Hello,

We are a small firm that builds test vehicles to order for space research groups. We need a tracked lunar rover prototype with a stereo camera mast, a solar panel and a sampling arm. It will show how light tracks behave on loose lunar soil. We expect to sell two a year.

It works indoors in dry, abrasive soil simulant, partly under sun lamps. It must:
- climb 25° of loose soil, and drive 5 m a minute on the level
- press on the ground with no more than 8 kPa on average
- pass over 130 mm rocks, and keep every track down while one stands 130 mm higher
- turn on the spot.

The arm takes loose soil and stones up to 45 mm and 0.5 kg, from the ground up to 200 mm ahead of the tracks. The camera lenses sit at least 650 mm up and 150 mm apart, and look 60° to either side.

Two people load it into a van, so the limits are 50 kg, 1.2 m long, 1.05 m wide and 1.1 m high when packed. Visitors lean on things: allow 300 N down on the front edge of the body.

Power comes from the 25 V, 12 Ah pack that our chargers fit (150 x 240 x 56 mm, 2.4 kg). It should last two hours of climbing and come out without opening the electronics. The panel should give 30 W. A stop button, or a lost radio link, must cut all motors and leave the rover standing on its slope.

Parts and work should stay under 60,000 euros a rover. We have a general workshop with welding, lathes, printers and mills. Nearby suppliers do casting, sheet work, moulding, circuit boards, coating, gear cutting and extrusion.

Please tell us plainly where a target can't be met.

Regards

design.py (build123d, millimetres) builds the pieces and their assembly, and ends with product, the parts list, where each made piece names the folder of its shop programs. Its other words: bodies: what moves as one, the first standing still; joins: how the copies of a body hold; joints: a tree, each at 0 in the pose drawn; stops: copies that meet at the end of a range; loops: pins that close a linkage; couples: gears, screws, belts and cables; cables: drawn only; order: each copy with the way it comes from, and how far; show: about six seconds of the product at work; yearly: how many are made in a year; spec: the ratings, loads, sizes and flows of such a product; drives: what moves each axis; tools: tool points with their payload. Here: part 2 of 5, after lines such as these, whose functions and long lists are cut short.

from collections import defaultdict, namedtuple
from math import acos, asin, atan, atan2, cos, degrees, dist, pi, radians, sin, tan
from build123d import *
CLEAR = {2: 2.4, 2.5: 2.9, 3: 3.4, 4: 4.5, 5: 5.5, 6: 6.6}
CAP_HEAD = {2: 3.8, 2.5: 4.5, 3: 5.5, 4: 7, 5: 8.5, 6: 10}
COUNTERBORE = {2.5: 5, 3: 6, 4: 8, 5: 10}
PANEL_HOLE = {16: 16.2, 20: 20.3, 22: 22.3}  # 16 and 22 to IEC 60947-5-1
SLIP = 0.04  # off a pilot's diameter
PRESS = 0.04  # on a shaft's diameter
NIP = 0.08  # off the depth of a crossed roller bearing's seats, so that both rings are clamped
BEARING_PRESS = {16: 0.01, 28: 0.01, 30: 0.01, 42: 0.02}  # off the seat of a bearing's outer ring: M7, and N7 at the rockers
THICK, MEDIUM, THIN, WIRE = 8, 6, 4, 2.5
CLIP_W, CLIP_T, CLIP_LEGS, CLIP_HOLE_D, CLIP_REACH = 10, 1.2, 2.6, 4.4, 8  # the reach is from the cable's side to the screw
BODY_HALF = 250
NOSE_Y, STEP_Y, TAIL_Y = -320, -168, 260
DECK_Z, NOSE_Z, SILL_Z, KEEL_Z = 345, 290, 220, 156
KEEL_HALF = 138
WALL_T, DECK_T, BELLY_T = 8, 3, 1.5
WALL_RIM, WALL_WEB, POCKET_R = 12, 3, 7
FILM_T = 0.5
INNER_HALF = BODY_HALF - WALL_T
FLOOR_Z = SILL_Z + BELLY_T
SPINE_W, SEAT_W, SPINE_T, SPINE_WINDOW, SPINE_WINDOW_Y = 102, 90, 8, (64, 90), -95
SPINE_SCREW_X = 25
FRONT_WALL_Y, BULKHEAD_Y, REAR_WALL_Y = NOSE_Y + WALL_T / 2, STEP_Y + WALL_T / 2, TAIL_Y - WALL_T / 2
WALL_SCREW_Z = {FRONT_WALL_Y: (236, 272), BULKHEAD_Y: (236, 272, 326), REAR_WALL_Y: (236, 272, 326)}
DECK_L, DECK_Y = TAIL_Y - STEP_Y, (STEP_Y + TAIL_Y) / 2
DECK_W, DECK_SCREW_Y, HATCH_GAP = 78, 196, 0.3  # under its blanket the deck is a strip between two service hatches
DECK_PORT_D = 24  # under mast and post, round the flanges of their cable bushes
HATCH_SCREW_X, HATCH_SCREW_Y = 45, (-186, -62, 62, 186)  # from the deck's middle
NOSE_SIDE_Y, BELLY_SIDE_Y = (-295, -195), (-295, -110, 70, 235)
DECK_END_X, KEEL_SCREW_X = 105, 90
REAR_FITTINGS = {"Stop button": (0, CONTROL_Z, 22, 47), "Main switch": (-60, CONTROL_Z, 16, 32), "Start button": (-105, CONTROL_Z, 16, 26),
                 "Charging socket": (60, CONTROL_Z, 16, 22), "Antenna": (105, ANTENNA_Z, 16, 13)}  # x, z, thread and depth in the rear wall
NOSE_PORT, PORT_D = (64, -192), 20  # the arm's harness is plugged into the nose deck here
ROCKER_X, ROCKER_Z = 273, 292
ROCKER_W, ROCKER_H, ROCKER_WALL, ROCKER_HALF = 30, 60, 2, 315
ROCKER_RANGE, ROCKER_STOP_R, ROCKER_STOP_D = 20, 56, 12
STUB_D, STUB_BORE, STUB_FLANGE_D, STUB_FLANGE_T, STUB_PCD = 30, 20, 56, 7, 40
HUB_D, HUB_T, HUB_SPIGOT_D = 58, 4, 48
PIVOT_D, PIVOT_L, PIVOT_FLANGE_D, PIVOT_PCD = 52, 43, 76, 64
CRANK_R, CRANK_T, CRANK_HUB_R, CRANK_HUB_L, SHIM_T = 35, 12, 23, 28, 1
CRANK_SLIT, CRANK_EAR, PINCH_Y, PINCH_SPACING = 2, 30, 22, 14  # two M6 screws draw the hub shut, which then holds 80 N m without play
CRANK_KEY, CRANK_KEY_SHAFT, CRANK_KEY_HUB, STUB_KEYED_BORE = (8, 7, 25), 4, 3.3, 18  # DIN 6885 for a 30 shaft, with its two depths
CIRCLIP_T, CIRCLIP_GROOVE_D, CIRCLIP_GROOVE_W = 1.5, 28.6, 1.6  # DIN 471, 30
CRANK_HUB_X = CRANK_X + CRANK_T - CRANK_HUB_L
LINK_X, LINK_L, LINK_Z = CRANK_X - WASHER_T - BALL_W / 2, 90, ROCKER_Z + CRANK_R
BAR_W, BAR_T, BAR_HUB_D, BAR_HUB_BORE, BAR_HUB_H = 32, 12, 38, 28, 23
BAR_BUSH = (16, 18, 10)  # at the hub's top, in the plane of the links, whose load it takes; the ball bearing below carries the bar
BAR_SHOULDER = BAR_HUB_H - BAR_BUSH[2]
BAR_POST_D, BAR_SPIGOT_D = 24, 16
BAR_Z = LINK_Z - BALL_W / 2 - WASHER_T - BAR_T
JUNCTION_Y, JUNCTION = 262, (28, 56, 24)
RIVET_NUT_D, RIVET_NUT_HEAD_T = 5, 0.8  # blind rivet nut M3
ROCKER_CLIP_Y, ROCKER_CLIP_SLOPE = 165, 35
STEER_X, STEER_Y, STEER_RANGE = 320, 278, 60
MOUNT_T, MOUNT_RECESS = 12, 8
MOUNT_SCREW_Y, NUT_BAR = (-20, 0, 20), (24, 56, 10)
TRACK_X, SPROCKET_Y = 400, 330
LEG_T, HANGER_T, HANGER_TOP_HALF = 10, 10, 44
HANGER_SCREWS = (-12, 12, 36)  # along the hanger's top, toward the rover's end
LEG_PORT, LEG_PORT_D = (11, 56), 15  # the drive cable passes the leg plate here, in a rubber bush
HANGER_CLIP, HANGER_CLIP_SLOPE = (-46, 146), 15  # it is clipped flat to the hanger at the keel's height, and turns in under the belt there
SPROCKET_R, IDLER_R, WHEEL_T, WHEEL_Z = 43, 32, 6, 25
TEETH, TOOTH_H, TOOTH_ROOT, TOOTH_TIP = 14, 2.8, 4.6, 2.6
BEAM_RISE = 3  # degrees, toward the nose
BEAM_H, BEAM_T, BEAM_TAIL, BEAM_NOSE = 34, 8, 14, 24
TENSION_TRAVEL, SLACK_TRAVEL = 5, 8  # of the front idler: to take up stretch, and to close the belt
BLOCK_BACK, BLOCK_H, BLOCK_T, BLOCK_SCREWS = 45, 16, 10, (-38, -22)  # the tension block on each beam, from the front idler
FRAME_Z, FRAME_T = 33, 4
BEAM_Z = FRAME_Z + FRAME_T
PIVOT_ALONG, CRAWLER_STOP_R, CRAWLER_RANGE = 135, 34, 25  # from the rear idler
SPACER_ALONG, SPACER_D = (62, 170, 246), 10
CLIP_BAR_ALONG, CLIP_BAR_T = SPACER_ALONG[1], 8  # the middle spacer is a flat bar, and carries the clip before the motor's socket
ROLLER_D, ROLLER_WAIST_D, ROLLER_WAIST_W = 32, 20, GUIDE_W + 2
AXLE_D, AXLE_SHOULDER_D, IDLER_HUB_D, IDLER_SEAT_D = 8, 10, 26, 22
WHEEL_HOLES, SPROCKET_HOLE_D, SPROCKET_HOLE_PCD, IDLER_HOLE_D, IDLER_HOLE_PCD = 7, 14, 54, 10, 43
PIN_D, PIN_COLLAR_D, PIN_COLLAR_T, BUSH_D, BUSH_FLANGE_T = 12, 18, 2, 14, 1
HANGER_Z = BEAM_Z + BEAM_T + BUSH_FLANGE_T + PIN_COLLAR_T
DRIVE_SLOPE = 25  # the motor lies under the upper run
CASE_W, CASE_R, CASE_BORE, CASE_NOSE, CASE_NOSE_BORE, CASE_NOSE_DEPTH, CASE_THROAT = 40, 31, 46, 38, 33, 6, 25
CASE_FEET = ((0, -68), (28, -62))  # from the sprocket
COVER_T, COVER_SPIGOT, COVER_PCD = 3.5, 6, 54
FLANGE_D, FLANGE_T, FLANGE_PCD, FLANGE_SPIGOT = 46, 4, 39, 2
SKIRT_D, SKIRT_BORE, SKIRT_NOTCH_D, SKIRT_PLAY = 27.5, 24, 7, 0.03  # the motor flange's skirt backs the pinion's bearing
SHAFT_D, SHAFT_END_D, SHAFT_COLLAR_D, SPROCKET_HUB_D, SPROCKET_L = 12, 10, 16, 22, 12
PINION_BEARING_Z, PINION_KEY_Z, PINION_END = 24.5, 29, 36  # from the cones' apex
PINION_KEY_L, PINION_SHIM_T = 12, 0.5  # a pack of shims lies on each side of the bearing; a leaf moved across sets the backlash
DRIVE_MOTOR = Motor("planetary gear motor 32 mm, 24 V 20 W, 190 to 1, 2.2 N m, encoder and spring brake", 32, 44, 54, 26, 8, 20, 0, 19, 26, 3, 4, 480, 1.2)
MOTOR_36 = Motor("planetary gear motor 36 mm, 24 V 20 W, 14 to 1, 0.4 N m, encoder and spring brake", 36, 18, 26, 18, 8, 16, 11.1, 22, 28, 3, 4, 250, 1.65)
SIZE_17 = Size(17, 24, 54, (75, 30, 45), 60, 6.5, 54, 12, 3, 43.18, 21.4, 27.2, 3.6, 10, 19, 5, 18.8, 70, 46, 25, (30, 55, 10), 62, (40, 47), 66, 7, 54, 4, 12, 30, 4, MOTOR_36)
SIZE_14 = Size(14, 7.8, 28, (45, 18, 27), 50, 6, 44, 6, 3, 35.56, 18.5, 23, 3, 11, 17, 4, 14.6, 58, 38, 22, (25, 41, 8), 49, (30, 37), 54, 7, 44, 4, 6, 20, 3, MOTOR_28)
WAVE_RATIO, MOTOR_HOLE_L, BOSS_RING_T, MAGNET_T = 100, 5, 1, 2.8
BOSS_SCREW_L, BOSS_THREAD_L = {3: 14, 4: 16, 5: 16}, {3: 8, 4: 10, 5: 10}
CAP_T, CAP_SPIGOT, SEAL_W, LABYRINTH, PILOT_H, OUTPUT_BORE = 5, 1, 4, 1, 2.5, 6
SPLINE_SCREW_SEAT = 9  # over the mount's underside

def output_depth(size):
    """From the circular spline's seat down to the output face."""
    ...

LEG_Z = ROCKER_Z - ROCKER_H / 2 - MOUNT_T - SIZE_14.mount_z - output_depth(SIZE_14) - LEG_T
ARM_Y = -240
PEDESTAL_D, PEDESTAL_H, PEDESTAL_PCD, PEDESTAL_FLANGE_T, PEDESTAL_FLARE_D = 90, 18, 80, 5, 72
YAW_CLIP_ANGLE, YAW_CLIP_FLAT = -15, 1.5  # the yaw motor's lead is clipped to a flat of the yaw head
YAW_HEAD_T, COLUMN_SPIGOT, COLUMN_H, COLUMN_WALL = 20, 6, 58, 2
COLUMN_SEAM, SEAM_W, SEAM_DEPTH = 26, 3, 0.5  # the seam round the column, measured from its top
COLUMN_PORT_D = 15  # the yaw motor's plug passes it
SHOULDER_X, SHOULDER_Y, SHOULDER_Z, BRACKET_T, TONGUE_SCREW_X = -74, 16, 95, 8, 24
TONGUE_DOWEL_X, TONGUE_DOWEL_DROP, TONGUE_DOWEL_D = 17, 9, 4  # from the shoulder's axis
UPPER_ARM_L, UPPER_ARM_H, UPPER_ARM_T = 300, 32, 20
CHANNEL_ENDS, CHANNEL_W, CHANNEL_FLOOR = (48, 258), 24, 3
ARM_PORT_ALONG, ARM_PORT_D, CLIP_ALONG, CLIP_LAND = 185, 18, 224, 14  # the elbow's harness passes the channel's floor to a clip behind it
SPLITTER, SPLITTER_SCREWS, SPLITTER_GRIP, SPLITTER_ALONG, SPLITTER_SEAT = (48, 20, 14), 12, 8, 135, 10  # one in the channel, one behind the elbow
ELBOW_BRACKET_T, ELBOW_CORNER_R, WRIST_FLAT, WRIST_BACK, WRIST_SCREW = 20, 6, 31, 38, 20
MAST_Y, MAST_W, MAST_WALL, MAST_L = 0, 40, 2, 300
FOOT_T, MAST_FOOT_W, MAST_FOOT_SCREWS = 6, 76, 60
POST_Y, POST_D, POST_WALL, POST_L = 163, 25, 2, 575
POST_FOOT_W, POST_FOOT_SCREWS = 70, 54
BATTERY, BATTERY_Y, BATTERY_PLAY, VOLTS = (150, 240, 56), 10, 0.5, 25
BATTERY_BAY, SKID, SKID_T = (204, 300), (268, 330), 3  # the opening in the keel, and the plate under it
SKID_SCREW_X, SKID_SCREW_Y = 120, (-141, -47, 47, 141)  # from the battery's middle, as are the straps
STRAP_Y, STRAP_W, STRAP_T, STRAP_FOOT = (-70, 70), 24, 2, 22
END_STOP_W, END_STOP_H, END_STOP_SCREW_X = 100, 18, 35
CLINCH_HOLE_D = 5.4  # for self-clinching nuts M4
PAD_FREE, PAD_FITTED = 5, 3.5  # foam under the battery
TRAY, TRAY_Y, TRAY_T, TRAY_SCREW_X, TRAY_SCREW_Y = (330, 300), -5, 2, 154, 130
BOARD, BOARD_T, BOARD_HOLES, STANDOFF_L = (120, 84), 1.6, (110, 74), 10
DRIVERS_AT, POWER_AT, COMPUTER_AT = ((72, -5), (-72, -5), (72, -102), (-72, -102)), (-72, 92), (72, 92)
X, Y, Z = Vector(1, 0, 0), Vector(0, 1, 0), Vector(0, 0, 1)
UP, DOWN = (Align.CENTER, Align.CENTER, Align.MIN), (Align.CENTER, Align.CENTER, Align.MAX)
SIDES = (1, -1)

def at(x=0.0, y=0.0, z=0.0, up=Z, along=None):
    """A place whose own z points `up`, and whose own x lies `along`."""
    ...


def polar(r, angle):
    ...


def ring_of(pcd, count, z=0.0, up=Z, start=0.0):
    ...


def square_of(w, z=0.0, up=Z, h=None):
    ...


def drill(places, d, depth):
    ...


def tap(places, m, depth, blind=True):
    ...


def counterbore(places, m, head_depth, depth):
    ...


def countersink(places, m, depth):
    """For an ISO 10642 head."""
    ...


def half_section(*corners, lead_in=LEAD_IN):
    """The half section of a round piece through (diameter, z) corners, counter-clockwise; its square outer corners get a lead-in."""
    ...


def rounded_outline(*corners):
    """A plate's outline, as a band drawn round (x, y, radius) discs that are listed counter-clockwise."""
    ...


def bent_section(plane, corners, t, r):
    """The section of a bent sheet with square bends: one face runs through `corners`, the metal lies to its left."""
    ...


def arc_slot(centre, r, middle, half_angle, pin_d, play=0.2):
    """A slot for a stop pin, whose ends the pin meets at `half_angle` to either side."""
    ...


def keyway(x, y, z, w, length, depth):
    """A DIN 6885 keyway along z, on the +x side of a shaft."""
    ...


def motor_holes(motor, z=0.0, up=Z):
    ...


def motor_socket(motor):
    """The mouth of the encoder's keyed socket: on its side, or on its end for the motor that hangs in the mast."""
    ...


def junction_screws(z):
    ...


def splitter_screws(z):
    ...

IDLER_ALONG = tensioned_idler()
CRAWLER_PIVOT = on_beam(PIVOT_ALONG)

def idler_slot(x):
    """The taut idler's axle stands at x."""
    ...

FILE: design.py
def make_beam():
    """X runs from the rear idler toward the nose."""
    nose = round(IDLER_ALONG) + BEAM_NOSE
    with BuildPart() as beam:
        with BuildSketch():
            with Locations(((nose - BEAM_TAIL) / 2, 0)):
                Rectangle(nose + BEAM_TAIL, BEAM_H)
            chamfer(vertices(), 8)
            add(idler_slot(round(IDLER_ALONG)), mode=Mode.SUBTRACT)
        extrude(amount=BEAM_T)
        counterbore([at(x, 0, BEAM_T) for x in (0, *SPACER_ALONG)], 4, 4, BEAM_T)
        drill([at(PIVOT_ALONG, 0, BEAM_T)], BUSH_D, BEAM_T)
        drill([at(PIVOT_ALONG - CRAWLER_STOP_R, 0, BEAM_T)], 6, BEAM_T)
        tap([at(round(IDLER_ALONG) + x, 0, BEAM_T) for x in BLOCK_SCREWS], 4, BEAM_T, blind=False)
    return beam.part


TENSION_SCREW = at(BEAM_NOSE, 0, BLOCK_T / 2, X)


def make_tension_block():
    """About the front idler's axle. It carries the tension screw beside the belt's edge, where a key reaches it from ahead."""
    with BuildPart() as block:
        with BuildSketch():
            with Locations(((BEAM_NOSE - BLOCK_BACK) / 2, 0)):
                RectangleRounded(BEAM_NOSE + BLOCK_BACK, BLOCK_H, 1)
            add(idler_slot(0), mode=Mode.SUBTRACT)
        extrude(amount=BLOCK_T)
        counterbore([at(x, 0, BLOCK_T) for x in BLOCK_SCREWS], 4, 4.5, BLOCK_T)
        drill([TENSION_SCREW], CLEAR[4], BEAM_NOSE - TENSION_TRAVEL)
    return block.part


def make_frame_spacer():
    with BuildPart() as spacer:
        revolve(half_section((0, -FRAME_Z), (SPACER_D, -FRAME_Z), (SPACER_D, FRAME_Z), (0, FRAME_Z)), Axis.Z)
        tap([at(z=side * FRAME_Z, up=side * Z) for side in SIDES], 4, 10)
    return spacer.part


CLIP_BAR_SCREW = at(0, CLIP_BAR_T / 2, THICK / 2 + CLIP_REACH, Y, Z)


def make_clip_bar():
    with BuildPart() as bar:
        Box(CLIP_W, CLIP_BAR_T, 2 * FRAME_Z)
        tap([at(z=side * FRAME_Z, up=side * Z) for side in SIDES], 4, 10)
        tap([CLIP_BAR_SCREW], 4, CLIP_BAR_T, blind=False)
    return bar.part


BEARING_688, BEARING_6001, BEARING_16101, BEARING_6902, BEARING_6806 = (8, 16, 5), (12, 28, 8), (12, 30, 8), (15, 28, 7), (30, 42, 7)
PINION_CIRCLIP_Z = PINION_BEARING_Z + BEARING_6902[2] + PINION_SHIM_T
WHEEL_HALF = WHEEL_Z + WHEEL_T
BEARING_Z = WHEEL_HALF - BEARING_688[2]


def axle_section(half):
    d = AXLE_D - 0.01
    return half_section((0, -half), (d, -half), (d, -BEARING_Z), (AXLE_SHOULDER_D, -BEARING_Z), (AXLE_SHOULDER_D, BEARING_Z), (d, BEARING_Z), (d, half), (0, half), lead_in=0.3)


def make_roller_axle():
    with BuildPart() as axle:
        revolve(axle_section(FRAME_Z), Axis.Z)
        tap([at(z=side * FRAME_Z, up=side * Z) for side in SIDES], 4, 10)
    return axle.part


def make_tension_axle():
    with BuildPart() as axle:
        revolve(axle_section(BEAM_Z + BEAM_T + BLOCK_T), Axis.Z)
        tap([at(AXLE_D / 2, 0, side * (BEAM_Z + BEAM_T + BLOCK_T / 2), X) for side in SIDES], 4, AXLE_D, blind=False)
    return axle.part


def bearing_seat(bearing):
    return bearing[1] - BEARING_PRESS[bearing[1]]


def wheel_bore(seat):
    """The bore of a roller or idler hub, with a seat for a 688 bearing at each end."""
    return [(seat, WHEEL_HALF), (seat, BEARING_Z), (14, BEARING_Z), (14, -BEARING_Z), (seat, -BEARING_Z), (seat, -WHEEL_HALF)]


def make_road_roller():
    waist, lead = ROLLER_WAIST_W / 2, 1.5
    with BuildPart() as roller:
        revolve(half_section((ROLLER_D, -WHEEL_HALF), (ROLLER_D, -waist - lead), (ROLLER_D - 2 * lead, -waist), (ROLLER_WAIST_D, -waist), (ROLLER_WAIST_D, waist), (ROLLER_D - 2 * lead, waist),
                             (ROLLER_D, waist + lead), (ROLLER_D, WHEEL_HALF), *wheel_bore(BEARING_688[1] - PRESS), lead_in=0.3), Axis.Z)
    return roller.part


def make_idler_hub():
    seat = IDLER_SEAT_D - SLIP  # bonded: a press fit would close the bearing's seat under it
    with BuildPart() as hub:
        revolve(half_section((seat, -WHEEL_HALF), (seat, -WHEEL_Z), (IDLER_HUB_D, -WHEEL_Z), (IDLER_HUB_D, WHEEL_Z), (seat, WHEEL_Z), (seat, WHEEL_HALF), *wheel_bore(bearing_seat(BEARING_688)), lead_in=0.3), Axis.Z)
    return hub.part


def make_idler_disc():
    with BuildPart() as disc:
        revolve(half_section((IDLER_SEAT_D, 0), (2 * IDLER_R, 0), (2 * IDLER_R, WHEEL_T), (IDLER_SEAT_D, WHEEL_T)), Axis.Z)
        drill(ring_of(IDLER_HOLE_PCD, WHEEL_HOLES, WHEEL_T), IDLER_HOLE_D, WHEEL_T)
    return disc.part


def make_sprocket():
    root, tip = SPROCKET_R - 0.2, SPROCKET_R + TOOTH_H
    with BuildPart() as sprocket:
        with BuildSketch():
            Circle(SPROCKET_R)
            with PolarLocations(0, TEETH):
                Polygon((root, -TOOTH_ROOT / 2), (tip, -TOOTH_TIP / 2), (tip, TOOTH_TIP / 2), (root, TOOTH_ROOT / 2), align=None)
        extrude(amount=WHEEL_T)
        Cylinder(SPROCKET_HUB_D / 2, SPROCKET_L, align=UP)
        Hole(SHAFT_END_D / 2)
        drill(ring_of(SPROCKET_HOLE_PCD, WHEEL_HOLES, WHEEL_T), SPROCKET_HOLE_D, WHEEL_T)
        Box(SHAFT_END_D / 2 + 1.4, 3, SPROCKET_L, align=(Align.MIN, Align.CENTER, Align.MIN), mode=Mode.SUBTRACT)  # DIN 6885, 3 x 3
    return sprocket.part


CASE_BEARING_Z = CASE_W / 2 - COVER_SPIGOT
SHAFT_HALF = WHEEL_Z + SPROCKET_L - 0.2
SPROCKET_KEY_Z, BEVEL_KEY_Z = WHEEL_Z + SPROCKET_L / 2, 8


def make_sprocket_shaft():
    end, seat = SHAFT_END_D - 0.02, SHAFT_D + 0.01  # k5
    with BuildPart() as shaft:
        revolve(half_section((0, -SHAFT_HALF), (end, -SHAFT_HALF), (end, -WHEEL_Z), (seat, -WHEEL_Z), (seat, -CASE_BEARING_Z), (SHAFT_COLLAR_D, -CASE_BEARING_Z), (SHAFT_COLLAR_D, 2), (seat, 2), (seat, WHEEL_Z),
                             (end, WHEEL_Z), (end, SHAFT_HALF), (0, SHAFT_HALF), lead_in=0.3), Axis.Z)
        tap([at(z=side * SHAFT_HALF, up=side * Z) for side in SIDES], 4, 10)
        extrude(keyway(SHAFT_D / 2, 0, BEVEL_KEY_Z, 4, 10, 2.5), amount=4, mode=Mode.SUBTRACT)
        for side in SIDES:
            extrude(keyway(SHAFT_END_D / 2, 0, side * SPROCKET_KEY_Z, 3, 8, 1.8), amount=3, mode=Mode.SUBTRACT)
    return shaft.part


def case_foot_places(z, up=Z):
    """In the case's own frame, whose x points along the motor."""
    return [at(*Vector(foot).rotate(Axis.Z, -180 - DRIVE_SLOPE) + Z * z, up) for foot in CASE_FEET]


def flange_screws(z):
    return ring_of(FLANGE_PCD, 4, z, start=45)


CASE_FACE = at(CASE_NOSE, 0, 0, X)


def make_gear_case():
    front, rear = (tuple(place.position)[:2] for place in case_foot_places(0))
    with BuildPart() as case:
        extrude(rounded_outline((0, 0, CASE_R), (CASE_NOSE - 3, -21, 3), (*front, CASE_NOSE - front[0]), (*rear, 7)), amount=CASE_W / 2, both=True)
        Hole(CASE_BORE / 2)
        drill([CASE_FACE], CASE_NOSE_BORE, CASE_NOSE_DEPTH)
        drill([CASE_FACE], BEARING_6902[1], CASE_NOSE - PINION_BEARING_Z)  # its shoulder sets the pinion's mounting distance
        drill([CASE_FACE], CASE_THROAT, CASE_NOSE - 16)
        tap([CASE_FACE * screw for screw in flange_screws(0)], 3, 8)
        for side in SIDES:
            tap(ring_of(COVER_PCD, 3, side * CASE_W / 2, side * Z, start=60), 3, 8)
            tap(case_foot_places(side * CASE_W / 2, side * Z), 5, 10)
    return case.part


def make_case_cover():
    seat, spigot, low = bearing_seat(BEARING_6001), CASE_BORE - SLIP, -COVER_SPIGOT
    with BuildPart() as cover:
        revolve(half_section((seat, low), (spigot, low), (spigot, 0), (2 * CASE_R, 0), (2 * CASE_R, COVER_T), (24, COVER_T), (24, low + BEARING_6001[2]), (seat, low + BEARING_6001[2])), Axis.Z)
        countersink(ring_of(COVER_PCD, 3, COVER_T, start=60), 3, COVER_T)
    return cover.part


SKIRT_END = PINION_BEARING_Z + BEARING_6902[2] + SKIRT_PLAY - CASE_NOSE


def make_motor_flange():
    """z = 0 lies on the gear case. The skirt is notched round the heads of the motor's screws."""
    spigot, pilot, low = CASE_NOSE_BORE - SLIP, DRIVE_MOTOR.pilot, -FLANGE_SPIGOT
    with BuildPart() as flange:
        revolve(half_section((pilot, low), (SKIRT_BORE, low), (SKIRT_BORE, SKIRT_END), (SKIRT_D, SKIRT_END), (SKIRT_D, low), (spigot, low), (spigot, 0), (FLANGE_D, 0), (FLANGE_D, FLANGE_T), (pilot, FLANGE_T), lead_in=0.3), Axis.Z)
        drill(flange_screws(FLANGE_T), CLEAR[3], FLANGE_T)
        drill(motor_holes(DRIVE_MOTOR, FLANGE_T), CLEAR[3], FLANGE_T + FLANGE_SPIGOT)
        drill(motor_holes(DRIVE_MOTOR, low), SKIRT_NOTCH_D, low - SKIRT_END)
    return flange.part


def make_case_spacer():
    length = FRAME_Z - CASE_W / 2
    with BuildPart() as spacer:
        revolve(half_section((CLEAR[5], 0), (12, 0), (12, length), (CLEAR[5], length)), Axis.Z)
    return spacer.part


def make_pivot_pin():
    """The hanger's end is +z."""
    d, collar, far, near = PIN_D - 0.03, HANGER_Z - PIN_COLLAR_T, PIN_COLLAR_T - HANGER_Z - 0.2, HANGER_Z + HANGER_T - 0.3
    with BuildPart() as pin:
        revolve(half_section((0, far), (d, far), (d, collar), (PIN_COLLAR_D, collar), (PIN_COLLAR_D, HANGER_Z), (d, HANGER_Z), (d, near), (0, near)), Axis.Z)
        tap([at(z=near), at(z=far, up=-Z)], 6, 13)
    return pin.part


def make_hanger():
    with BuildPart() as hanger:
        with BuildSketch():
            add(rounded_outline((HANGER_TOP_HALF, LEG_Z, 0), (-HANGER_TOP_HALF, LEG_Z, 0), (*CRAWLER_PIVOT, 20), (CRAWLER_PIVOT[0] + CRAWLER_STOP_R, CRAWLER_PIVOT[1] - 12, 14), (HANGER_TOP_HALF - 10, LEG_Z - 40, 10)))
            add(arc_slot(CRAWLER_PIVOT, CRAWLER_STOP_R, -BEAM_RISE, CRAWLER_RANGE, 6), mode=Mode.SUBTRACT)
            with Locations((-4, LEG_Z - 36)):
                SlotOverall(40, 16, mode=Mode.SUBTRACT)
        extrude(amount=HANGER_T)
        drill([at(*CRAWLER_PIVOT, HANGER_T)], PIN_D, HANGER_T)
        tap([at(side * x, LEG_Z, HANGER_T / 2, Y) for x in HANGER_SCREWS[1:] for side in SIDES], 5, 12)
        tap([at(*HANGER_CLIP, HANGER_T)], 4, HANGER_T, blind=False)
    return hanger.part


HANGER_X = TRACK_X - HANGER_Z - HANGER_T / 2 - STEER_X
HANGER_Y = SPROCKET_Y - STEER_Y


def output_screws(size, z, up=Z):
    return ring_of(size.out_pcd, size.out_screws, z, up, start=45 * (size.out_screws == 4))


def make_leg_plate():
    """X points outward, y toward the rover's end. Its slanted edge stays outside the body's corner at full lock, however the rocker stands."""
    edge, end = HANGER_X + HANGER_T / 2, HANGER_Y + HANGER_TOP_HALF
    with BuildPart() as plate:
        extrude(rounded_outline((0, 0, SIZE_14.housing_d / 2), (edge - 3, 0, 3), (edge, end, 0), (HANGER_X - 2, end - 5, 5)), amount=LEG_T)
        output_seat(SIZE_14, LEG_T)
        drill([at(HANGER_X, HANGER_Y + y, LEG_T) for y in HANGER_SCREWS], CLEAR[5], LEG_T)
        drill([at(*LEG_PORT, LEG_T)], LEG_PORT_D, LEG_T)
    return plate.part


# ================================================================ strain wave joint: z = 0 is the circular spline's seat, the motor stands above it
def reader_place(size):
    return at(0, size.housing_d / 2 - 0.5, 2.4 - size.seat, Y)


def reader_seat(place, outside, bore):
    drill([place * Pos(0, 0, 1)], 8, 1)
    tap([place], 4, (outside - bore) / 2, blind=False)


def housing_foot(size):
    return -size.seat - size.bearing[2] - CAP_SPIGOT


def make_joint_housing(size):
    d, top, foot, seat = size.housing_d, size.mount_z - 0.5, housing_foot(size) + NIP, size.bearing[1]
    with BuildPart() as housing:
        revolve(half_section((seat, foot), (d, foot), (d, top), (size.spline_d, top), (size.spline_d, 0), (size.cup_bore, 0), (size.cup_bore, -size.seat), (seat, -size.seat)), Axis.Z)
        tap(ring_of(size.spline_pcd, size.spline_screws), size.spline_m, 9.5)
        tap(ring_of(size.cap_pcd, 6, foot, -Z), 3, 8.5)
        reader_seat(reader_place(size), d, size.cup_bore)
    return housing.part


def make_bearing_cap(size):
    """z = 0 lies on the housing's foot."""
    seal, spigot = size.seal[1], size.bearing[1] - SLIP
    with BuildPart() as cap:
        revolve(half_section((seal, -CAP_T), (size.housing_d, -CAP_T), (size.housing_d, 0), (spigot, 0), (spigot, CAP_SPIGOT), (seal - 2, CAP_SPIGOT), (seal - 2, SEAL_W - CAP_T), (seal, SEAL_W - CAP_T), lead_in=0.3), Axis.Z)
        countersink(ring_of(size.cap_pcd, 6, -CAP_T, -Z), 3, CAP_T)
    return cap.part


def make_output_shaft(size):
    face, land, seat, pilot = -output_depth(size), size.seal[0], size.bearing[0], size.pilot_d - SLIP
    shoulder, top = -size.seat - size.bearing[2], -size.seat - NIP
    with BuildPart() as shaft:
        revolve(half_section((OUTPUT_BORE, face - PILOT_H), (pilot, face - PILOT_H), (pilot, face), (size.flange_d, face), (size.flange_d, face + size.flange_t), (land, face + size.flange_t), (land, shoulder),
                             (seat, shoulder), (seat, top), (OUTPUT_BORE, top)), Axis.Z)
        tap(ring_of(size.boss_pcd, 6, top), size.boss_m, BOSS_THREAD_L[size.boss_m])
        tap(output_screws(size, face, -Z), size.out_m, size.flange_t, blind=False)
    return shaft.part


def make_clamp_disc(size):
    """Clamps the bearing's inner ring, centres the flexspline and carries the magnet ring."""
    low, top, d = -size.seat, -size.cup_l, size.seal[0] - SLIP
    with BuildPart() as disc:
        revolve(half_section((0, low - 2), (OUTPUT_BORE - SLIP, low - 2), (OUTPUT_BORE - SLIP, low), (d, low), (d, top), (size.boss_bore - SLIP, top), (size.boss_bore - SLIP, top + 2), (0, top + 2), lead_in=0.3), Axis.Z)
        drill(ring_of(size.boss_pcd, 6, top), CLEAR[size.boss_m], top - low)
    return disc.part


def make_boss_ring(size):
    """Spreads the screws' load on the flexspline's boss."""
    width = CAP_HEAD[size.boss_m] + 1
    with BuildPart() as ring:
        Cylinder((size.boss_pcd + width) / 2, BOSS_RING_T, align=UP)
        Hole((size.boss_pcd - width) / 2)
        drill(ring_of(size.boss_pcd, 6, BOSS_RING_T), CLEAR[size.boss_m], BOSS_RING_T)
    return ring.part


def motor_seat(size, place=Location(), thickness=MOUNT_T):
    """In a mount whose underside is z = 0: the pilot for the circular spline, the room for the wave generator, and the seat of the motor."""
    motor = size.motor
    drill([place * at(up=-Z)], size.spline_d, size.spline_w - size.mount_z)
    drill([place * at(up=-Z)], size.cup_bore - 3, MOUNT_RECESS)
    drill([place * at(z=MOUNT_T)], motor.pilot, MOUNT_T)
    drill([place * hole for hole in motor_holes(motor, MOUNT_T)], CLEAR[motor.screw], MOUNT_T)
    counterbore([place * hole for hole in ring_of(size.spline_pcd, size.spline_screws, thickness)], size.spline_m, thickness - SPLINE_SCREW_SEAT, thickness)
    if thickness > MOUNT_T:
        drill([place * at(z=thickness)], motor.d + 1, thickness - MOUNT_T)


def output_seat(size, thickness):
    """In a plate that an output flange is screwed to."""
    drill([at(z=thickness)], size.pilot_d, thickness)
    drill(output_screws(size, thickness), CLEAR[size.out_m], thickness)


# ================================================================ suspension
def make_steering_mount():
    """X points outward."""
    r, back = SIZE_14.housing_d / 2, ROCKER_X - ROCKER_W / 2 - STEER_X
    with BuildPart() as mount:
        extrude(rounded_outline((0, 0, r), (back + 4, r - 4, 4), (back + 4, 4 - r, 4)), amount=MOUNT_T)
        motor_seat(SIZE_14)
        drill([at(ROCKER_X - STEER_X, y, MOUNT_T) for y in MOUNT_SCREW_Y], CLEAR[5], MOUNT_T)
    return mount.part


def make_nut_bar():
    with BuildPart() as bar:
        Box(*NUT_BAR, align=UP)
        tap([at(0, y, NUT_BAR[2]) for y in MOUNT_SCREW_Y], 5, NUT_BAR[2], blind=False)
    return bar.part


def make_rocker():
    """X along the beam, y up, z outward. The stop slot is cut to both sides of the pivot, so one piece serves left and right."""
    with BuildPart() as rocker:
        with BuildSketch(Plane.YZ):
            RectangleRounded(ROCKER_H, ROCKER_W, 1)
            Rectangle(ROCKER_H - 2 * ROCKER_WALL, ROCKER_W - 2 * ROCKER_WALL, mode=Mode.SUBTRACT)
        extrude(amount=ROCKER_HALF, both=True)
        inner = -ROCKER_W / 2
        drill([at(z=ROCKER_W / 2)], HUB_SPIGOT_D, ROCKER_WALL)
        drill([at(z=inner, up=-Z)], STUB_BORE + 4, ROCKER_WALL)
        drill(ring_of(STUB_PCD, 6, inner, -Z), CLEAR[4], ROCKER_WALL)
        for middle in (0, 180):
            extrude(Pos(0, 0, inner) * arc_slot((0, 0), ROCKER_STOP_R, middle, ROCKER_RANGE, ROCKER_STOP_D), amount=ROCKER_WALL, mode=Mode.SUBTRACT)
        for end in SIDES:
            drill([at(end * STEER_Y + y, -ROCKER_H / 2, 0, -Y) for y in MOUNT_SCREW_Y], CLEAR[5], ROCKER_WALL)
            drill([at(end * JUNCTION_Y + screw.position.Y, ROCKER_H / 2, 0, Y) for screw in junction_screws(0)], RIVET_NUT_D, ROCKER_WALL)
            drill([at(end * ROCKER_CLIP_Y, 0, ROCKER_W / 2)], RIVET_NUT_D, ROCKER_WALL)
    return rocker.part


def make_rocker_hub():
    """z = 0 lies on the rocker's inner wall; the rim covers the hole in the outer one."""
    rim, spigot = ROCKER_W - ROCKER_WALL + 0.2, HUB_SPIGOT_D - 0.1
    with BuildPart() as hub:
        revolve(half_section((STUB_BORE, 0), (spigot, 0), (spigot, rim), (HUB_D, rim), (HUB_D, rim + HUB_T), (STUB_BORE + 4, rim + HUB_T), (STUB_BORE, rim + HUB_T - 2)), Axis.Z)
        drill(ring_of(STUB_PCD, 6, rim + HUB_T), CLEAR[4], rim + HUB_T)
    return hub.part


STUB_FACE_X = ROCKER_X - ROCKER_W / 2
CRANK_KEY_X = CRANK_HUB_X + CRANK_HUB_L / 2


def make_stub_axle():
    """z = 0 is the face that carries the rocker."""
    shoulder, groove, pilot = BODY_HALF - STUB_FACE_X, CRANK_HUB_X - STUB_FACE_X, STUB_BORE + 4 - SLIP
    end, keyed = groove - CIRCLIP_GROOVE_W - 3, groove + CRANK_HUB_L
    with BuildPart() as stub:
        revolve(half_section((STUB_BORE, keyed + 2), (STUB_KEYED_BORE, keyed), (STUB_KEYED_BORE, end), (STUB_D, end),
                             (STUB_D, groove - CIRCLIP_GROOVE_W), (CIRCLIP_GROOVE_D, groove - CIRCLIP_GROOVE_W), (CIRCLIP_GROOVE_D, groove), (STUB_D, groove), (STUB_D, shoulder),
                             (STUB_D + 3, shoulder), (STUB_D + 3, -STUB_FLANGE_T), (STUB_FLANGE_D, -STUB_FLANGE_T), (STUB_FLANGE_D, 0), (pilot, 0), (pilot, 1.8), (STUB_BORE, 1.8)), Axis.Z)
        tap(ring_of(STUB_PCD, 6, start=30), 4, STUB_FLANGE_T, blind=False)
        extrude(keyway(STUB_D / 2, 0, CRANK_KEY_X - STUB_FACE_X, CRANK_KEY[0], CRANK_KEY[2], CRANK_KEY_SHAFT), amount=CRANK_KEY[1], mode=Mode.SUBTRACT)
    return stub.part


def make_pivot_housing():
    """z = 0 lies on the side plate's inner face. The inner end holds two bearings side by side, for the pull of the crank."""
    seat, b, out, far = bearing_seat(BEARING_6806), BEARING_6806[2], WALL_T, WALL_T - PIVOT_L
    with BuildPart() as housing:
        revolve(half_section((seat, far), (PIVOT_D, far), (PIVOT_D, -6), (PIVOT_FLANGE_D, -6), (PIVOT_FLANGE_D, 0), (PIVOT_D - SLIP, 0), (PIVOT_D - SLIP, out), (seat, out), (seat, out - b), (seat - 3, out - b),
                             (seat - 3, far + 2 * b), (seat, far + 2 * b)), Axis.Z)
        drill(ring_of(PIVOT_PCD, 6), CLEAR[4], 6)
    return housing.part


PINCH_SCREWS = [at(-CRANK_HUB_R, PINCH_Y, (CRANK_HUB_L + side * PINCH_SPACING) / 2, -X) for side in SIDES]


def make_crank(slit=True):
    """X points up, z outward. The upper ear is cut back for the link, which passes over it."""
    hub, ears = (0, 0, CRANK_HUB_R), [(11, CRANK_EAR - 3, 3), (2 - CRANK_HUB_R, CRANK_EAR - 2, 2)]
    with BuildPart() as crank:
        extrude(rounded_outline(hub, *ears), amount=CRANK_HUB_L)
        extrude(Pos(0, 0, CRANK_HUB_L) * rounded_outline(hub, (CRANK_R, 0, 9), *ears), amount=-CRANK_T)
        Hole((STUB_D + 0.02) / 2)
        Box(STUB_D / 2 + CRANK_KEY_HUB, CRANK_KEY[0], CRANK_HUB_L, align=(Align.MIN, Align.CENTER, Align.MIN), mode=Mode.SUBTRACT)
        tap([at(CRANK_R, 0, CRANK_HUB_L)], 6, CRANK_T, blind=False)
        drill(PINCH_SCREWS, CLEAR[6], CRANK_HUB_R)
        tap(PINCH_SCREWS, 6, 2 * CRANK_HUB_R + 5, blind=False)
        if slit:
            Box(CRANK_SLIT, CRANK_EAR, CRANK_HUB_L, align=(Align.CENTER, Align.MIN, Align.MIN), mode=Mode.SUBTRACT)
    return crank.part


BAR_READER = at(0, 0.5 - BAR_HUB_D / 2, (BEARING_16101[2] + BAR_SHOULDER) / 2, -Y)


def make_differencing_bar():
    """The seats of bush and bearing are both bored from below, in line."""
    with BuildPart() as bar:
        with BuildSketch() as outline:
            add(rounded_outline((LINK_X, 0, 9), (0, 0, BAR_W / 2), (-LINK_X, 0, 9), (0, 0, BAR_W / 2)))
            Circle(BAR_HUB_D / 2)
            fillet(outline.vertices().filter_by_position(Axis.X, -BAR_HUB_D / 2 + 1, BAR_HUB_D / 2 - 1), 10)
        extrude(amount=BAR_T)
        Cylinder(BAR_HUB_D / 2, BAR_HUB_H, align=UP)
        Hole(BAR_BUSH[1] / 2)
        drill([at(up=-Z)], BAR_HUB_BORE, BAR_SHOULDER)
        drill([at(up=-Z)], bearing_seat(BEARING_16101), BEARING_16101[2])
        tap([at(side * LINK_X, 0, BAR_T) for side in SIDES], 6, BAR_T, blind=False)
        reader_seat(BAR_READER, BAR_HUB_D, BAR_HUB_BORE)
    return bar.part


def make_bar_post():
    """z = 0 is the bar's underside; the spigot is pressed into the spine."""
    spine, seat, spigot = DECK_Z - DECK_T - SPINE_T - BAR_Z, BEARING_16101[0] - 0.01, BAR_SPIGOT_D + PRESS
    top, journal, collar = spine + SPINE_T - 0.2, BAR_BUSH[0] - 0.02, BAR_HUB_H + 0.6
    with BuildPart() as post:
        revolve(half_section((0, 0.2), (seat, 0.2), (seat, BAR_SHOULDER), (journal, BAR_SHOULDER), (journal, collar), (BAR_POST_D, collar), (BAR_POST_D, spine), (spigot, spine), (spigot, top), (0, top)), Axis.Z)
        tap([at(z=0.2, up=-Z)], 6, 12)
    return post.part


# ================================================================ body
def wall_outline(top):
    keel, low = KEEL_HALF - BELLY_T, KEEL_Z + BELLY_T
    half = [(keel - 3, low), (keel, low + 3), (keel, FLOOR_Z), (INNER_HALF, FLOOR_Z), (INNER_HALF, top)]
    with BuildSketch(Plane.XY.offset(-WALL_T / 2)) as outline:
        Polygon(*half, *((-x, y) for x, y in half[::-1]), align=None)
        fillet(outline.vertices().filter_by(lambda v: abs(v.X) == keel and v.Y == FLOOR_Z), 2 * BELLY_T)
    return outline.sketch


def pockets(z, depth, *rooms):
    """Lightening pockets from z to z + depth, a rim's width inside each (x0, x1, y0, y1) room."""
    with BuildSketch(Plane.XY.offset(z)) as outlines:
        for x0, x1, y0, y1 in rooms:
            with Locations(((x0 + x1) / 2, (y0 + y1) / 2)):
                RectangleRounded(x1 - x0 - 2 * WALL_RIM, y1 - y0 - 2 * WALL_RIM, POCKET_R)
    extrude(outlines.sketch, amount=depth, mode=Mode.SUBTRACT)


def wall_pockets(top, depth):
    wing = KEEL_HALF - WALL_RIM
    pockets(-WALL_T / 2, depth, (-KEEL_HALF, KEEL_HALF, KEEL_Z + BELLY_T, top), (wing, INNER_HALF, FLOOR_Z, top), (-INNER_HALF, -wing, FLOOR_Z, top))

def wall_edge_holes(y, top):
    """Tapped holes for the side plates, the deck and the belly."""
    tap([at(side * INNER_HALF, z, 0, side * X) for side in SIDES for z in WALL_SCREW_Z[y]], 3, 8)
    tap([at(side * DECK_END_X, top, 0, Y) for side in SIDES], 3, 8.5)
    tap([at(side * KEEL_SCREW_X, KEEL_Z + BELLY_T, 0, -Y) for side in SIDES], 3, 8)


def beam_screws(deck_z, z, up=Z):
    """Screws through a wall into the end of the spine or of the arm's seat."""
    return [at(side * SPINE_SCREW_X, deck_z - DECK_T - SPINE_T / 2, z, up) for side in SIDES]


def make_front_wall():
    """X across, y up, +z outside."""
    with BuildPart() as wall:
        extrude(wall_outline(NOSE_Z - DECK_T), amount=WALL_T)
        wall_pockets(NOSE_Z - DECK_T, WALL_T - WALL_WEB)
        wall_edge_holes(FRONT_WALL_Y, NOSE_Z - DECK_T)
        countersink(beam_screws(NOSE_Z, WALL_T / 2), 3, WALL_T)
    return wall.part


def make_bulkhead():
    """+z faces the nose."""
    with BuildPart() as wall:
        extrude(wall_outline(DECK_Z - DECK_T), amount=WALL_T)
        wall_pockets(NOSE_Z - DECK_T, WALL_T)
        pockets(-WALL_T / 2, WALL_T - WALL_WEB, (-INNER_HALF, WALL_RIM / 2, NOSE_Z - DECK_T, DECK_Z - DECK_T), (-WALL_RIM / 2, INNER_HALF, NOSE_Z - DECK_T, DECK_Z - DECK_T))
        wall_edge_holes(BULKHEAD_Y, DECK_Z - DECK_T)
        countersink(beam_screws(DECK_Z, WALL_T / 2), 3, WALL_T)
        drill(beam_screws(NOSE_Z, WALL_T / 2), CLEAR[3], WALL_T)
    return wall.part


def make_rear_wall():
    with BuildPart() as wall:
        extrude(wall_outline(DECK_Z - DECK_T), amount=WALL_T)
        wall_pockets(DECK_Z - DECK_T, WALL_T - WALL_WEB)
        wall_edge_holes(REAR_WALL_Y, DECK_Z - DECK_T)
        countersink(beam_screws(DECK_Z, WALL_T / 2), 3, WALL_T)
        for x, z, thread, _ in REAR_FITTINGS.values():
            drill([at(-x, z, WALL_T / 2)], PANEL_HOLE[thread], WALL_T)
    return wall.part


def flank_outline(low, under):
    """X rearward, y up; `under` is what lies between it and the decks' faces."""
    with BuildSketch() as outline:
        Polygon((NOSE_Y, low), (TAIL_Y, low), (TAIL_Y, DECK_Z - under), (STEP_Y, DECK_Z - under), (STEP_Y, NOSE_Z - under), (NOSE_Y, NOSE_Z - under), align=None)
    return outline.sketch


def make_side_plate(side):
    """The left one (1) has its countersinks on +z, the right one (-1) on -z."""
    middle = WALL_T / 2
    with BuildPart() as plate:
        extrude(flank_outline(FLOOR_Z, DECK_T), amount=WALL_T)
        drill([at(STEP_Y, NOSE_Z - DECK_T, WALL_T)], 8, WALL_T)  # relief for the nose deck's corner
        pockets(WALL_WEB * (side < 0), WALL_T - WALL_WEB, (NOSE_Y, BULKHEAD_Y, FLOOR_Z, NOSE_Z - DECK_T), (BULKHEAD_Y, -PIVOT_PCD / 2, FLOOR_Z, DECK_Z - DECK_T), (ROCKER_STOP_R + ROCKER_STOP_D / 2, TAIL_Y, FLOOR_Z, DECK_Z - DECK_T))
        drill([at(0, ROCKER_Z, WALL_T)], PIVOT_D, WALL_T)
        tap([Pos(0, ROCKER_Z) * hole for hole in ring_of(PIVOT_PCD, 6, WALL_T)], 4, WALL_T, blind=False)
        drill([at(ROCKER_STOP_R, ROCKER_Z, WALL_T)], ROCKER_STOP_D, WALL_T)
        countersink([at(y, z, middle + side * middle, side * Z) for y, heights in WALL_SCREW_Z.items() for z in heights], 3, WALL_T)
        tap([at(DECK_Y + y, DECK_Z - DECK_T, middle, Y) for y in HATCH_SCREW_Y] + [at(y, NOSE_Z - DECK_T, middle, Y) for y in NOSE_SIDE_Y], 3, 8.5)
        tap([at(y, FLOOR_Z, middle, -Y) for y in BELLY_SIDE_Y], 3, 8)
    return plate.part


def foot_screws(z):
    """The screws of the mast's foot and of the post's foot."""
    return [Pos(0, y) * hole for y, square in ((MAST_Y, MAST_FOOT_SCREWS), (POST_Y, POST_FOOT_SCREWS)) for hole in square_of(square, z)]


def strip_screws(z):
    return [at(0, DECK_Y + side * DECK_SCREW_Y, z) for side in SIDES]


def deck_beam(width, front, rear):
    with Locations((0, (front + rear) / 2)):
        Box(width, rear - front, SPINE_T, align=UP)
    tap([at(side * SPINE_SCREW_X, y, SPINE_T / 2, up) for side in SIDES for y, up in ((front, -Y), (rear, Y))], 3, 8)


def make_spine():
    with BuildPart() as spine:
        deck_beam(SPINE_W, STEP_Y + WALL_T, TAIL_Y - WALL_T)
        tap(foot_screws(SPINE_T), 5, SPINE_T, blind=False)
        tap(strip_screws(SPINE_T) + [at(side * HATCH_SCREW_X, DECK_Y + y, SPINE_T) for side in SIDES for y in HATCH_SCREW_Y], 3, SPINE_T, blind=False)
        drill([at(0, LINK_L, SPINE_T)], BAR_SPIGOT_D, SPINE_T)
        drill([at(0, y, SPINE_T) for y in (MAST_Y, POST_Y)], DECK_PORT_D, SPINE_T)
        with BuildSketch():
            with Locations((0, SPINE_WINDOW_Y)):
                RectangleRounded(*SPINE_WINDOW, 12)
        extrude(amount=SPINE_T, mode=Mode.SUBTRACT)
    return spine.part


def pedestal_screws(z, y=ARM_Y):
    return [Pos(0, y) * hole for hole in ring_of(PEDESTAL_PCD, 6, z, start=30)]


def make_arm_seat():
    with BuildPart() as seat:
        deck_beam(SEAT_W, NOSE_Y + WALL_T, STEP_Y)
        tap(pedestal_screws(SPINE_T), 4, SPINE_T, blind=False)
    return seat.part


def make_deck():
    """The strip on the spine, under the feet of mast and post."""
    with BuildPart() as deck:
        with Locations((0, DECK_Y)):
            Box(DECK_W, DECK_L, DECK_T, align=UP)
        countersink(strip_screws(DECK_T), 3, DECK_T)
        drill(foot_screws(DECK_T), CLEAR[5], DECK_T)
        drill([at(0, y, DECK_T) for y in (MAST_Y, POST_Y)], DECK_PORT_D, DECK_T)
    return deck.part


def hatch_screws(z):
    return [at(x, y, z) for x in (HATCH_SCREW_X, BODY_HALF - WALL_T / 2) for y in HATCH_SCREW_Y] + [at(DECK_END_X, side * (DECK_L - WALL_T) / 2, z) for side in SIDES]


def make_hatch():
    """The left one, about the deck's middle; turned half round it is the right one."""
    inner = DECK_W / 2 + HATCH_GAP
    with BuildPart() as hatch:
        with Locations((inner, 0)):
            Box(BODY_HALF - inner, DECK_L - 2 * HATCH_GAP, DECK_T, align=(Align.MIN, Align.CENTER, Align.MIN))
        countersink(hatch_screws(DECK_T), 3, DECK_T)
    return hatch.part


def nose_screws(z):
    return [at(side * (BODY_HALF - WALL_T / 2), y, z) for side in SIDES for y in NOSE_SIDE_Y] + [at(side * DECK_END_X, FRONT_WALL_Y, z) for side in SIDES]


def make_nose_deck():
    with BuildPart() as deck:
        with Locations((0, (NOSE_Y + STEP_Y) / 2)):
            Box(2 * BODY_HALF, STEP_Y - NOSE_Y, DECK_T, align=UP)
        countersink(nose_screws(DECK_T), 3, DECK_T)
        drill(pedestal_screws(DECK_T), CLEAR[4], DECK_T)
        drill([at(*NOSE_PORT, DECK_T)], PANEL_HOLE[PORT_D], DECK_T)
    return deck.part


def belly_screws():
    return [at(side * (BODY_HALF - WALL_T / 2), y, SILL_Z, -Z) for side in SIDES for y in BELLY_SIDE_Y] + [at(side * KEEL_SCREW_X, y, KEEL_Z, -Z) for side in SIDES for y in WALL_SCREW_Z]


def tray_screws(z, up=Z):
    return [Pos(0, TRAY_Y) * hole for hole in square_of(2 * TRAY_SCREW_X, z, up, 2 * TRAY_SCREW_Y)]


def strap_screws(y, z, up=Z):
    return [at(side * (BATTERY[0] / 2 + STRAP_FOOT - 7), y, z, up) for side in SIDES]


def end_stop_screws(z, up=Z):
    return [at(side * END_STOP_SCREW_X, STRAP_FOOT - 7, z, up) for side in SIDES]


def end_stop_places(z):
    """About the battery's middle, as are the next."""
    return [Rot(0, 0, angle) * Pos(0, BATTERY[1] / 2 + BATTERY_PLAY, z) for angle in (0, 180)]


def skid_screws(z, up=Z):
    return [at(side * SKID_SCREW_X, y, z, up) for side in SIDES for y in SKID_SCREW_Y]


def holder_screws():
    """From under the skid plate into the straps and the end stops."""
    return [hole for y in STRAP_Y for hole in strap_screws(y, 0, -Z)] + [place * hole for place in end_stop_places(0) for hole in end_stop_screws(0, -Z)]


def make_belly():
    hat = [(-BODY_HALF, SILL_Z), (-KEEL_HALF, SILL_Z), (-KEEL_HALF, KEEL_Z), (KEEL_HALF, KEEL_Z), (KEEL_HALF, SILL_Z), (BODY_HALF, SILL_Z)]
    with BuildPart() as belly:
        extrude(bent_section(Plane.XZ.offset(-TAIL_Y), hat, BELLY_T, BELLY_T), amount=TAIL_Y - NOSE_Y, dir=-Y)
        with BuildSketch(Plane.XY.offset(KEEL_Z)):
            with Locations((0, BATTERY_Y)):
                RectangleRounded(*BATTERY_BAY, 10)
        extrude(amount=BELLY_T, mode=Mode.SUBTRACT)
        drill(belly_screws(), CLEAR[3], BELLY_T)
        drill(tray_screws(SILL_Z, -Z), CLEAR[4], BELLY_T)
        drill([Pos(0, BATTERY_Y) * hole for hole in skid_screws(KEEL_Z, -Z)], CLINCH_HOLE_D, BELLY_T)
    return belly.part


def make_skid_plate():
    """Carries the battery, and bears on the keel's two bends when the rover grounds."""
    with BuildPart() as plate:
        with BuildSketch():
            RectangleRounded(*SKID, 12)
        extrude(amount=SKID_T)
        countersink(skid_screws(0, -Z) + holder_screws(), 4, SKID_T)
    return plate.part


def make_end_stop():
    """Keeps the battery from sliding lengthwise."""
    with BuildPart() as stop:
        extrude(bent_section(Plane.YZ, [(0, END_STOP_H), (0, 0), (STRAP_FOOT, 0)], STRAP_T, STRAP_T), amount=END_STOP_W / 2, both=True)
        drill(end_stop_screws(STRAP_T), CLINCH_HOLE_D, STRAP_T)
    return stop.part


def make_top_blanket():
    """Covers the front wall, the nose deck and the step."""
    front, step = NOSE_Y - FILM_T, STEP_Y - FILM_T
    with BuildPart() as blanket:
        extrude(bent_section(Plane.YZ, [(front, KEEL_Z), (front, NOSE_Z), (step, NOSE_Z), (step, DECK_Z + FILM_T)], FILM_T, FILM_T), amount=BODY_HALF + FILM_T, both=True)
        with BuildSketch(Plane.XZ):
            with Locations(*((side * (KEEL_HALF + BODY_HALF / 2), SILL_Z) for side in SIDES)):
                Rectangle(BODY_HALF, SILL_Z, align=(Align.CENTER, Align.MAX))
        extrude(amount=2 * BODY_HALF, both=True, mode=Mode.SUBTRACT)
        drill([at(0, ARM_Y, NOSE_Z + FILM_T)], PEDESTAL_D + 2, FILM_T)
        drill([at(*NOSE_PORT, NOSE_Z + FILM_T)], PORT_D + 10, FILM_T)
    return blanket.part


def make_deck_blanket():
    """The left half; turned over it is the right one."""
    with BuildPart() as blanket:
        with BuildSketch():
            with Locations((0, DECK_Y)):
                Rectangle(BODY_HALF + FILM_T, DECK_L, align=(Align.MIN, Align.CENTER))
            for y, foot in ((MAST_Y, MAST_FOOT_W), (POST_Y, POST_FOOT_W)):
                with Locations((0, y)):
                    RectangleRounded(foot + 2, foot + 2, 3, mode=Mode.SUBTRACT)
        extrude(amount=FILM_T)
    return blanket.part


def make_rear_blanket():
    """In the rear wall's frame."""
    half = [(KEEL_HALF, KEEL_Z), (KEEL_HALF, SILL_Z), (BODY_HALF + FILM_T, SILL_Z), (BODY_HALF + FILM_T, DECK_Z + FILM_T)]
    with BuildPart() as blanket:
        with BuildSketch():
            Polygon(*half, *((-x, y) for x, y in half[::-1]), align=None)
        extrude(amount=FILM_T)
        for x, z, thread, _ in REAR_FITTINGS.values():
            drill([at(-x, z, FILM_T)], thread + 10, FILM_T)
    return blanket.part


def make_flank_blanket():
    with BuildPart() as blanket:
        extrude(flank_outline(SILL_Z, 0), amount=FILM_T)
        drill([at(0, ROCKER_Z, FILM_T)], PIVOT_PCD + 10, FILM_T)
        drill([at(ROCKER_STOP_R, ROCKER_Z, FILM_T)], ROCKER_STOP_D + 4, FILM_T)
    return blanket.part


def make_battery_strap():
    half, top, foot = BATTERY[0] / 2 + BATTERY_PLAY + STRAP_T, PAD_FITTED + BATTERY[2], BATTERY[0] / 2 + STRAP_FOOT
    with BuildPart() as strap:
        extrude(bent_section(Plane.XZ, [(-foot, 0), (STRAP_T - half, 0), (STRAP_T - half, top), (half - STRAP_T, top), (half - STRAP_T, 0), (foot, 0)], STRAP_T, STRAP_T), amount=STRAP_W / 2, both=True)
        drill(strap_screws(0, STRAP_T), CLINCH_HOLE_D, STRAP_T)
    return strap.part


def board_holes(z, centre=(0, 0)):
    return [Pos(*centre) * hole for hole in square_of(BOARD_HOLES[0], z, h=BOARD_HOLES[1])]


def make_tray():
    with BuildPart() as tray:
        with BuildSketch():
            with Locations((0, TRAY_Y)):
                RectangleRounded(*TRAY, 6)
            with Locations(*DRIVERS_AT, POWER_AT, COMPUTER_AT):
                RectangleRounded(BOARD[0] - 34, BOARD[1] - 30, 8, mode=Mode.SUBTRACT)
        extrude(amount=TRAY_T)
        drill(tray_screws(TRAY_T), CLINCH_HOLE_D, TRAY_T)
        drill([hole for centre in (*DRIVERS_AT, POWER_AT, COMPUTER_AT) for hole in board_holes(TRAY_T, centre)], 4.2, TRAY_T)  # for self-clinching standoffs M3
    return tray.part


def make_board():
    """Bare; the drivers and the power board have the same outline."""
    with BuildPart() as board:
        Box(*BOARD, BOARD_T, align=UP)
        drill(board_holes(BOARD_T), 3.2, BOARD_T)
    return board.part


# ================================================================ arm
def yaw_screws(z):
    """The pedestal takes every second hole of the output flange."""
    return output_screws(SIZE_17, z, -Z)[::2]


def make_pedestal():
    with BuildPart() as pedestal:
        revolve(half_section((SIZE_17.pilot_d, 0), (PEDESTAL_D, 0), (PEDESTAL_D, PEDESTAL_FLANGE_T), (PEDESTAL_FLARE_D, PEDESTAL_FLANGE_T), (SIZE_17.flange_d, PEDESTAL_H), (SIZE_17.pilot_d, PEDESTAL_H)), Axis.Z)
        counterbore(yaw_screws(0), 4, PEDESTAL_H - 9, PEDESTAL_H)
        drill(pedestal_screws(PEDESTAL_FLANGE_T, 0), CLEAR[4], PEDESTAL_FLANGE_T)
    return pedestal.part


def column_screws(r, z):
    return [at(*polar(r, angle), z, Vector(polar(1, angle)), Z) for angle in (15, 135, 255)]


def tongue_screws():
    return [at(SHOULDER_X + side * TONGUE_SCREW_X, SIZE_17.housing_d / 2, YAW_HEAD_T / 2, Y) for side in SIDES]


def tongue_dowels():
    return [at(SHOULDER_X + side * TONGUE_DOWEL_X, SIZE_17.housing_d / 2, SHOULDER_Z - TONGUE_DOWEL_DROP - YAW_HEAD_Z, Y) for side in SIDES]


YAW_CLIP = Rot(0, 0, YAW_CLIP_ANGLE) * at(SIZE_17.housing_d / 2 - YAW_CLIP_FLAT, 0, YAW_HEAD_T / 2, X, -Y)


def make_yaw_head():
    """Its tongue carries the shoulder."""
    r, spigot, inner = SIZE_17.housing_d / 2, SIZE_17.housing_d / 2 - COLUMN_WALL, SHOULDER_Y + BRACKET_T
    with BuildPart() as head:
        with BuildSketch() as outline:
            Circle(r)
            with Locations((0, inner)):
                Rectangle(TONGUE_SCREW_X + 8 - SHOULDER_X, r - inner, align=(Align.MAX, Align.MIN))
            fillet(outline.vertices().filter_by_position(Axis.X, -r, -1).filter_by_position(Axis.Y, inner - 1, inner + 1), 6.5)
            fillet(outline.vertices().group_by(Axis.X)[0], 2)
        extrude(amount=YAW_HEAD_T)
        with Locations(YAW_CLIP):
            Box(r, YAW_HEAD_T, YAW_CLIP_FLAT + 1, align=UP, mode=Mode.SUBTRACT)
        Cylinder(spigot - 0.05, YAW_HEAD_T + COLUMN_SPIGOT, align=UP)
        motor_seat(SIZE_17, thickness=YAW_HEAD_T + COLUMN_SPIGOT)
        counterbore(tongue_screws(), 5, 5, r - inner)
        drill(tongue_dowels(), TONGUE_DOWEL_D, r - inner)
        tap(column_screws(spigot, YAW_HEAD_T + COLUMN_SPIGOT / 2), 3, 7)
        tap([YAW_CLIP], 3, 8)
    return head.part


COLUMN_PORT = at(SIZE_17.housing_d / 2, 0, motor_socket(MOTOR_36).position.Z + MOUNT_T - YAW_HEAD_T, X)


def make_column_cap():
    d, bore = SIZE_17.housing_d, SIZE_17.housing_d - 2 * COLUMN_WALL
    seam, root = COLUMN_H - COLUMN_SEAM, d - 2 * SEAM_DEPTH
    with BuildPart() as cap:
        revolve(half_section((bore, 0), (d, 0), (d, seam - SEAM_W), (root, seam - SEAM_W), (root, seam), (d, seam), (d, COLUMN_H), (0, COLUMN_H), (0, COLUMN_H - 3), (bore, COLUMN_H - 3), lead_in=0.5), Axis.Z)
        drill(column_screws(d / 2, COLUMN_SPIGOT / 2), CLEAR[3], COLUMN_WALL + 1)
        drill([COLUMN_PORT], COLUMN_PORT_D, COLUMN_WALL + 2)
    return cap.part


YAW_HEAD_Z = PEDESTAL_H + output_depth(SIZE_17) + SIZE_17.mount_z
TONGUE_TAPS = [at(side * TONGUE_SCREW_X, YAW_HEAD_Z + YAW_HEAD_T / 2 - SHOULDER_Z, 0, -Z) for side in SIDES]


def shoulder_screws(z):
    """A close ring; the tongue's screws take two of its places."""
    return [screw for screw in output_screws(SIZE_17, z, -Z) if all((screw.position - hole.position).length > COUNTERBORE[4] for hole in TONGUE_TAPS)]


def make_shoulder_bracket():
    """About the shoulder's axis, y up; z = 0 lies on the tongue."""
    floor = BRACKET_T - PILOT_H - 0.5
    with BuildPart() as bracket:
        revolve(half_section((0, 0), (SIZE_17.housing_d, 0), (SIZE_17.housing_d, BRACKET_T), (SIZE_17.pilot_d, BRACKET_T), (SIZE_17.pilot_d, floor), (0, floor)), Axis.Z)
        counterbore(shoulder_screws(0), 4, 4.2, BRACKET_T)
        tap(TONGUE_TAPS, 5, BRACKET_T, blind=False)
        drill([at(side * TONGUE_DOWEL_X, -TONGUE_DOWEL_DROP, 0, -Z) for side in SIDES], TONGUE_DOWEL_D, BRACKET_T)
    return bracket.part


UPPER_SPLITTER = Pos(SPLITTER_ALONG, 0, SPLITTER_SEAT)
ARM_PORT, ARM_CLIP = Pos(ARM_PORT_ALONG, 0, CHANNEL_FLOOR), at(CLIP_ALONG, -MEDIUM / 2 - CLIP_REACH, 0, -Z, -Y)
ELBOW_SPLITTER = at(-WRIST_BACK - ELBOW_CORNER_R, 0, ELBOW_BRACKET_T / 2, -X)


def make_upper_arm():
    with BuildPart() as arm:
        with BuildSketch():
            Circle(SIZE_17.housing_d / 2)
            with Locations((UPPER_ARM_L, 0)):
                Circle(SIZE_14.housing_d / 2)
            Rectangle(UPPER_ARM_L, UPPER_ARM_H, align=(Align.MIN, Align.CENTER))
            fillet(vertices().filter_by_position(Axis.Y, 1, UPPER_ARM_H) + vertices().filter_by_position(Axis.Y, -UPPER_ARM_H, -1), 20)
        extrude(amount=UPPER_ARM_T)
        motor_seat(SIZE_17, thickness=UPPER_ARM_T)
        motor_seat(SIZE_14, Pos(UPPER_ARM_L, 0), UPPER_ARM_T)
        (first, last), half = CHANNEL_ENDS, SPLITTER[0] / 2 - 6
        wells = (first, SPLITTER_ALONG - half), (SPLITTER_ALONG + half, CLIP_ALONG - CLIP_LAND / 2), (CLIP_ALONG + CLIP_LAND / 2, last)
        for start, end, floor in ((first, last, SPLITTER_SEAT), *((*well, CHANNEL_FLOOR) for well in wells)):
            with BuildSketch(Plane.XY.offset(floor)):  # the harness lies in this channel; lands in it carry its splitter and its clip
                with Locations(((start + end) / 2, 0)):
                    RectangleRounded(end - start, CHANNEL_W, 7)
            extrude(amount=UPPER_ARM_T, mode=Mode.SUBTRACT)
        tap([UPPER_SPLITTER * hole for hole in splitter_screws(0)], 3, 7)
        drill([ARM_PORT], ARM_PORT_D, CHANNEL_FLOOR)
        tap([ARM_CLIP], 4, 7.7)
    return arm.part
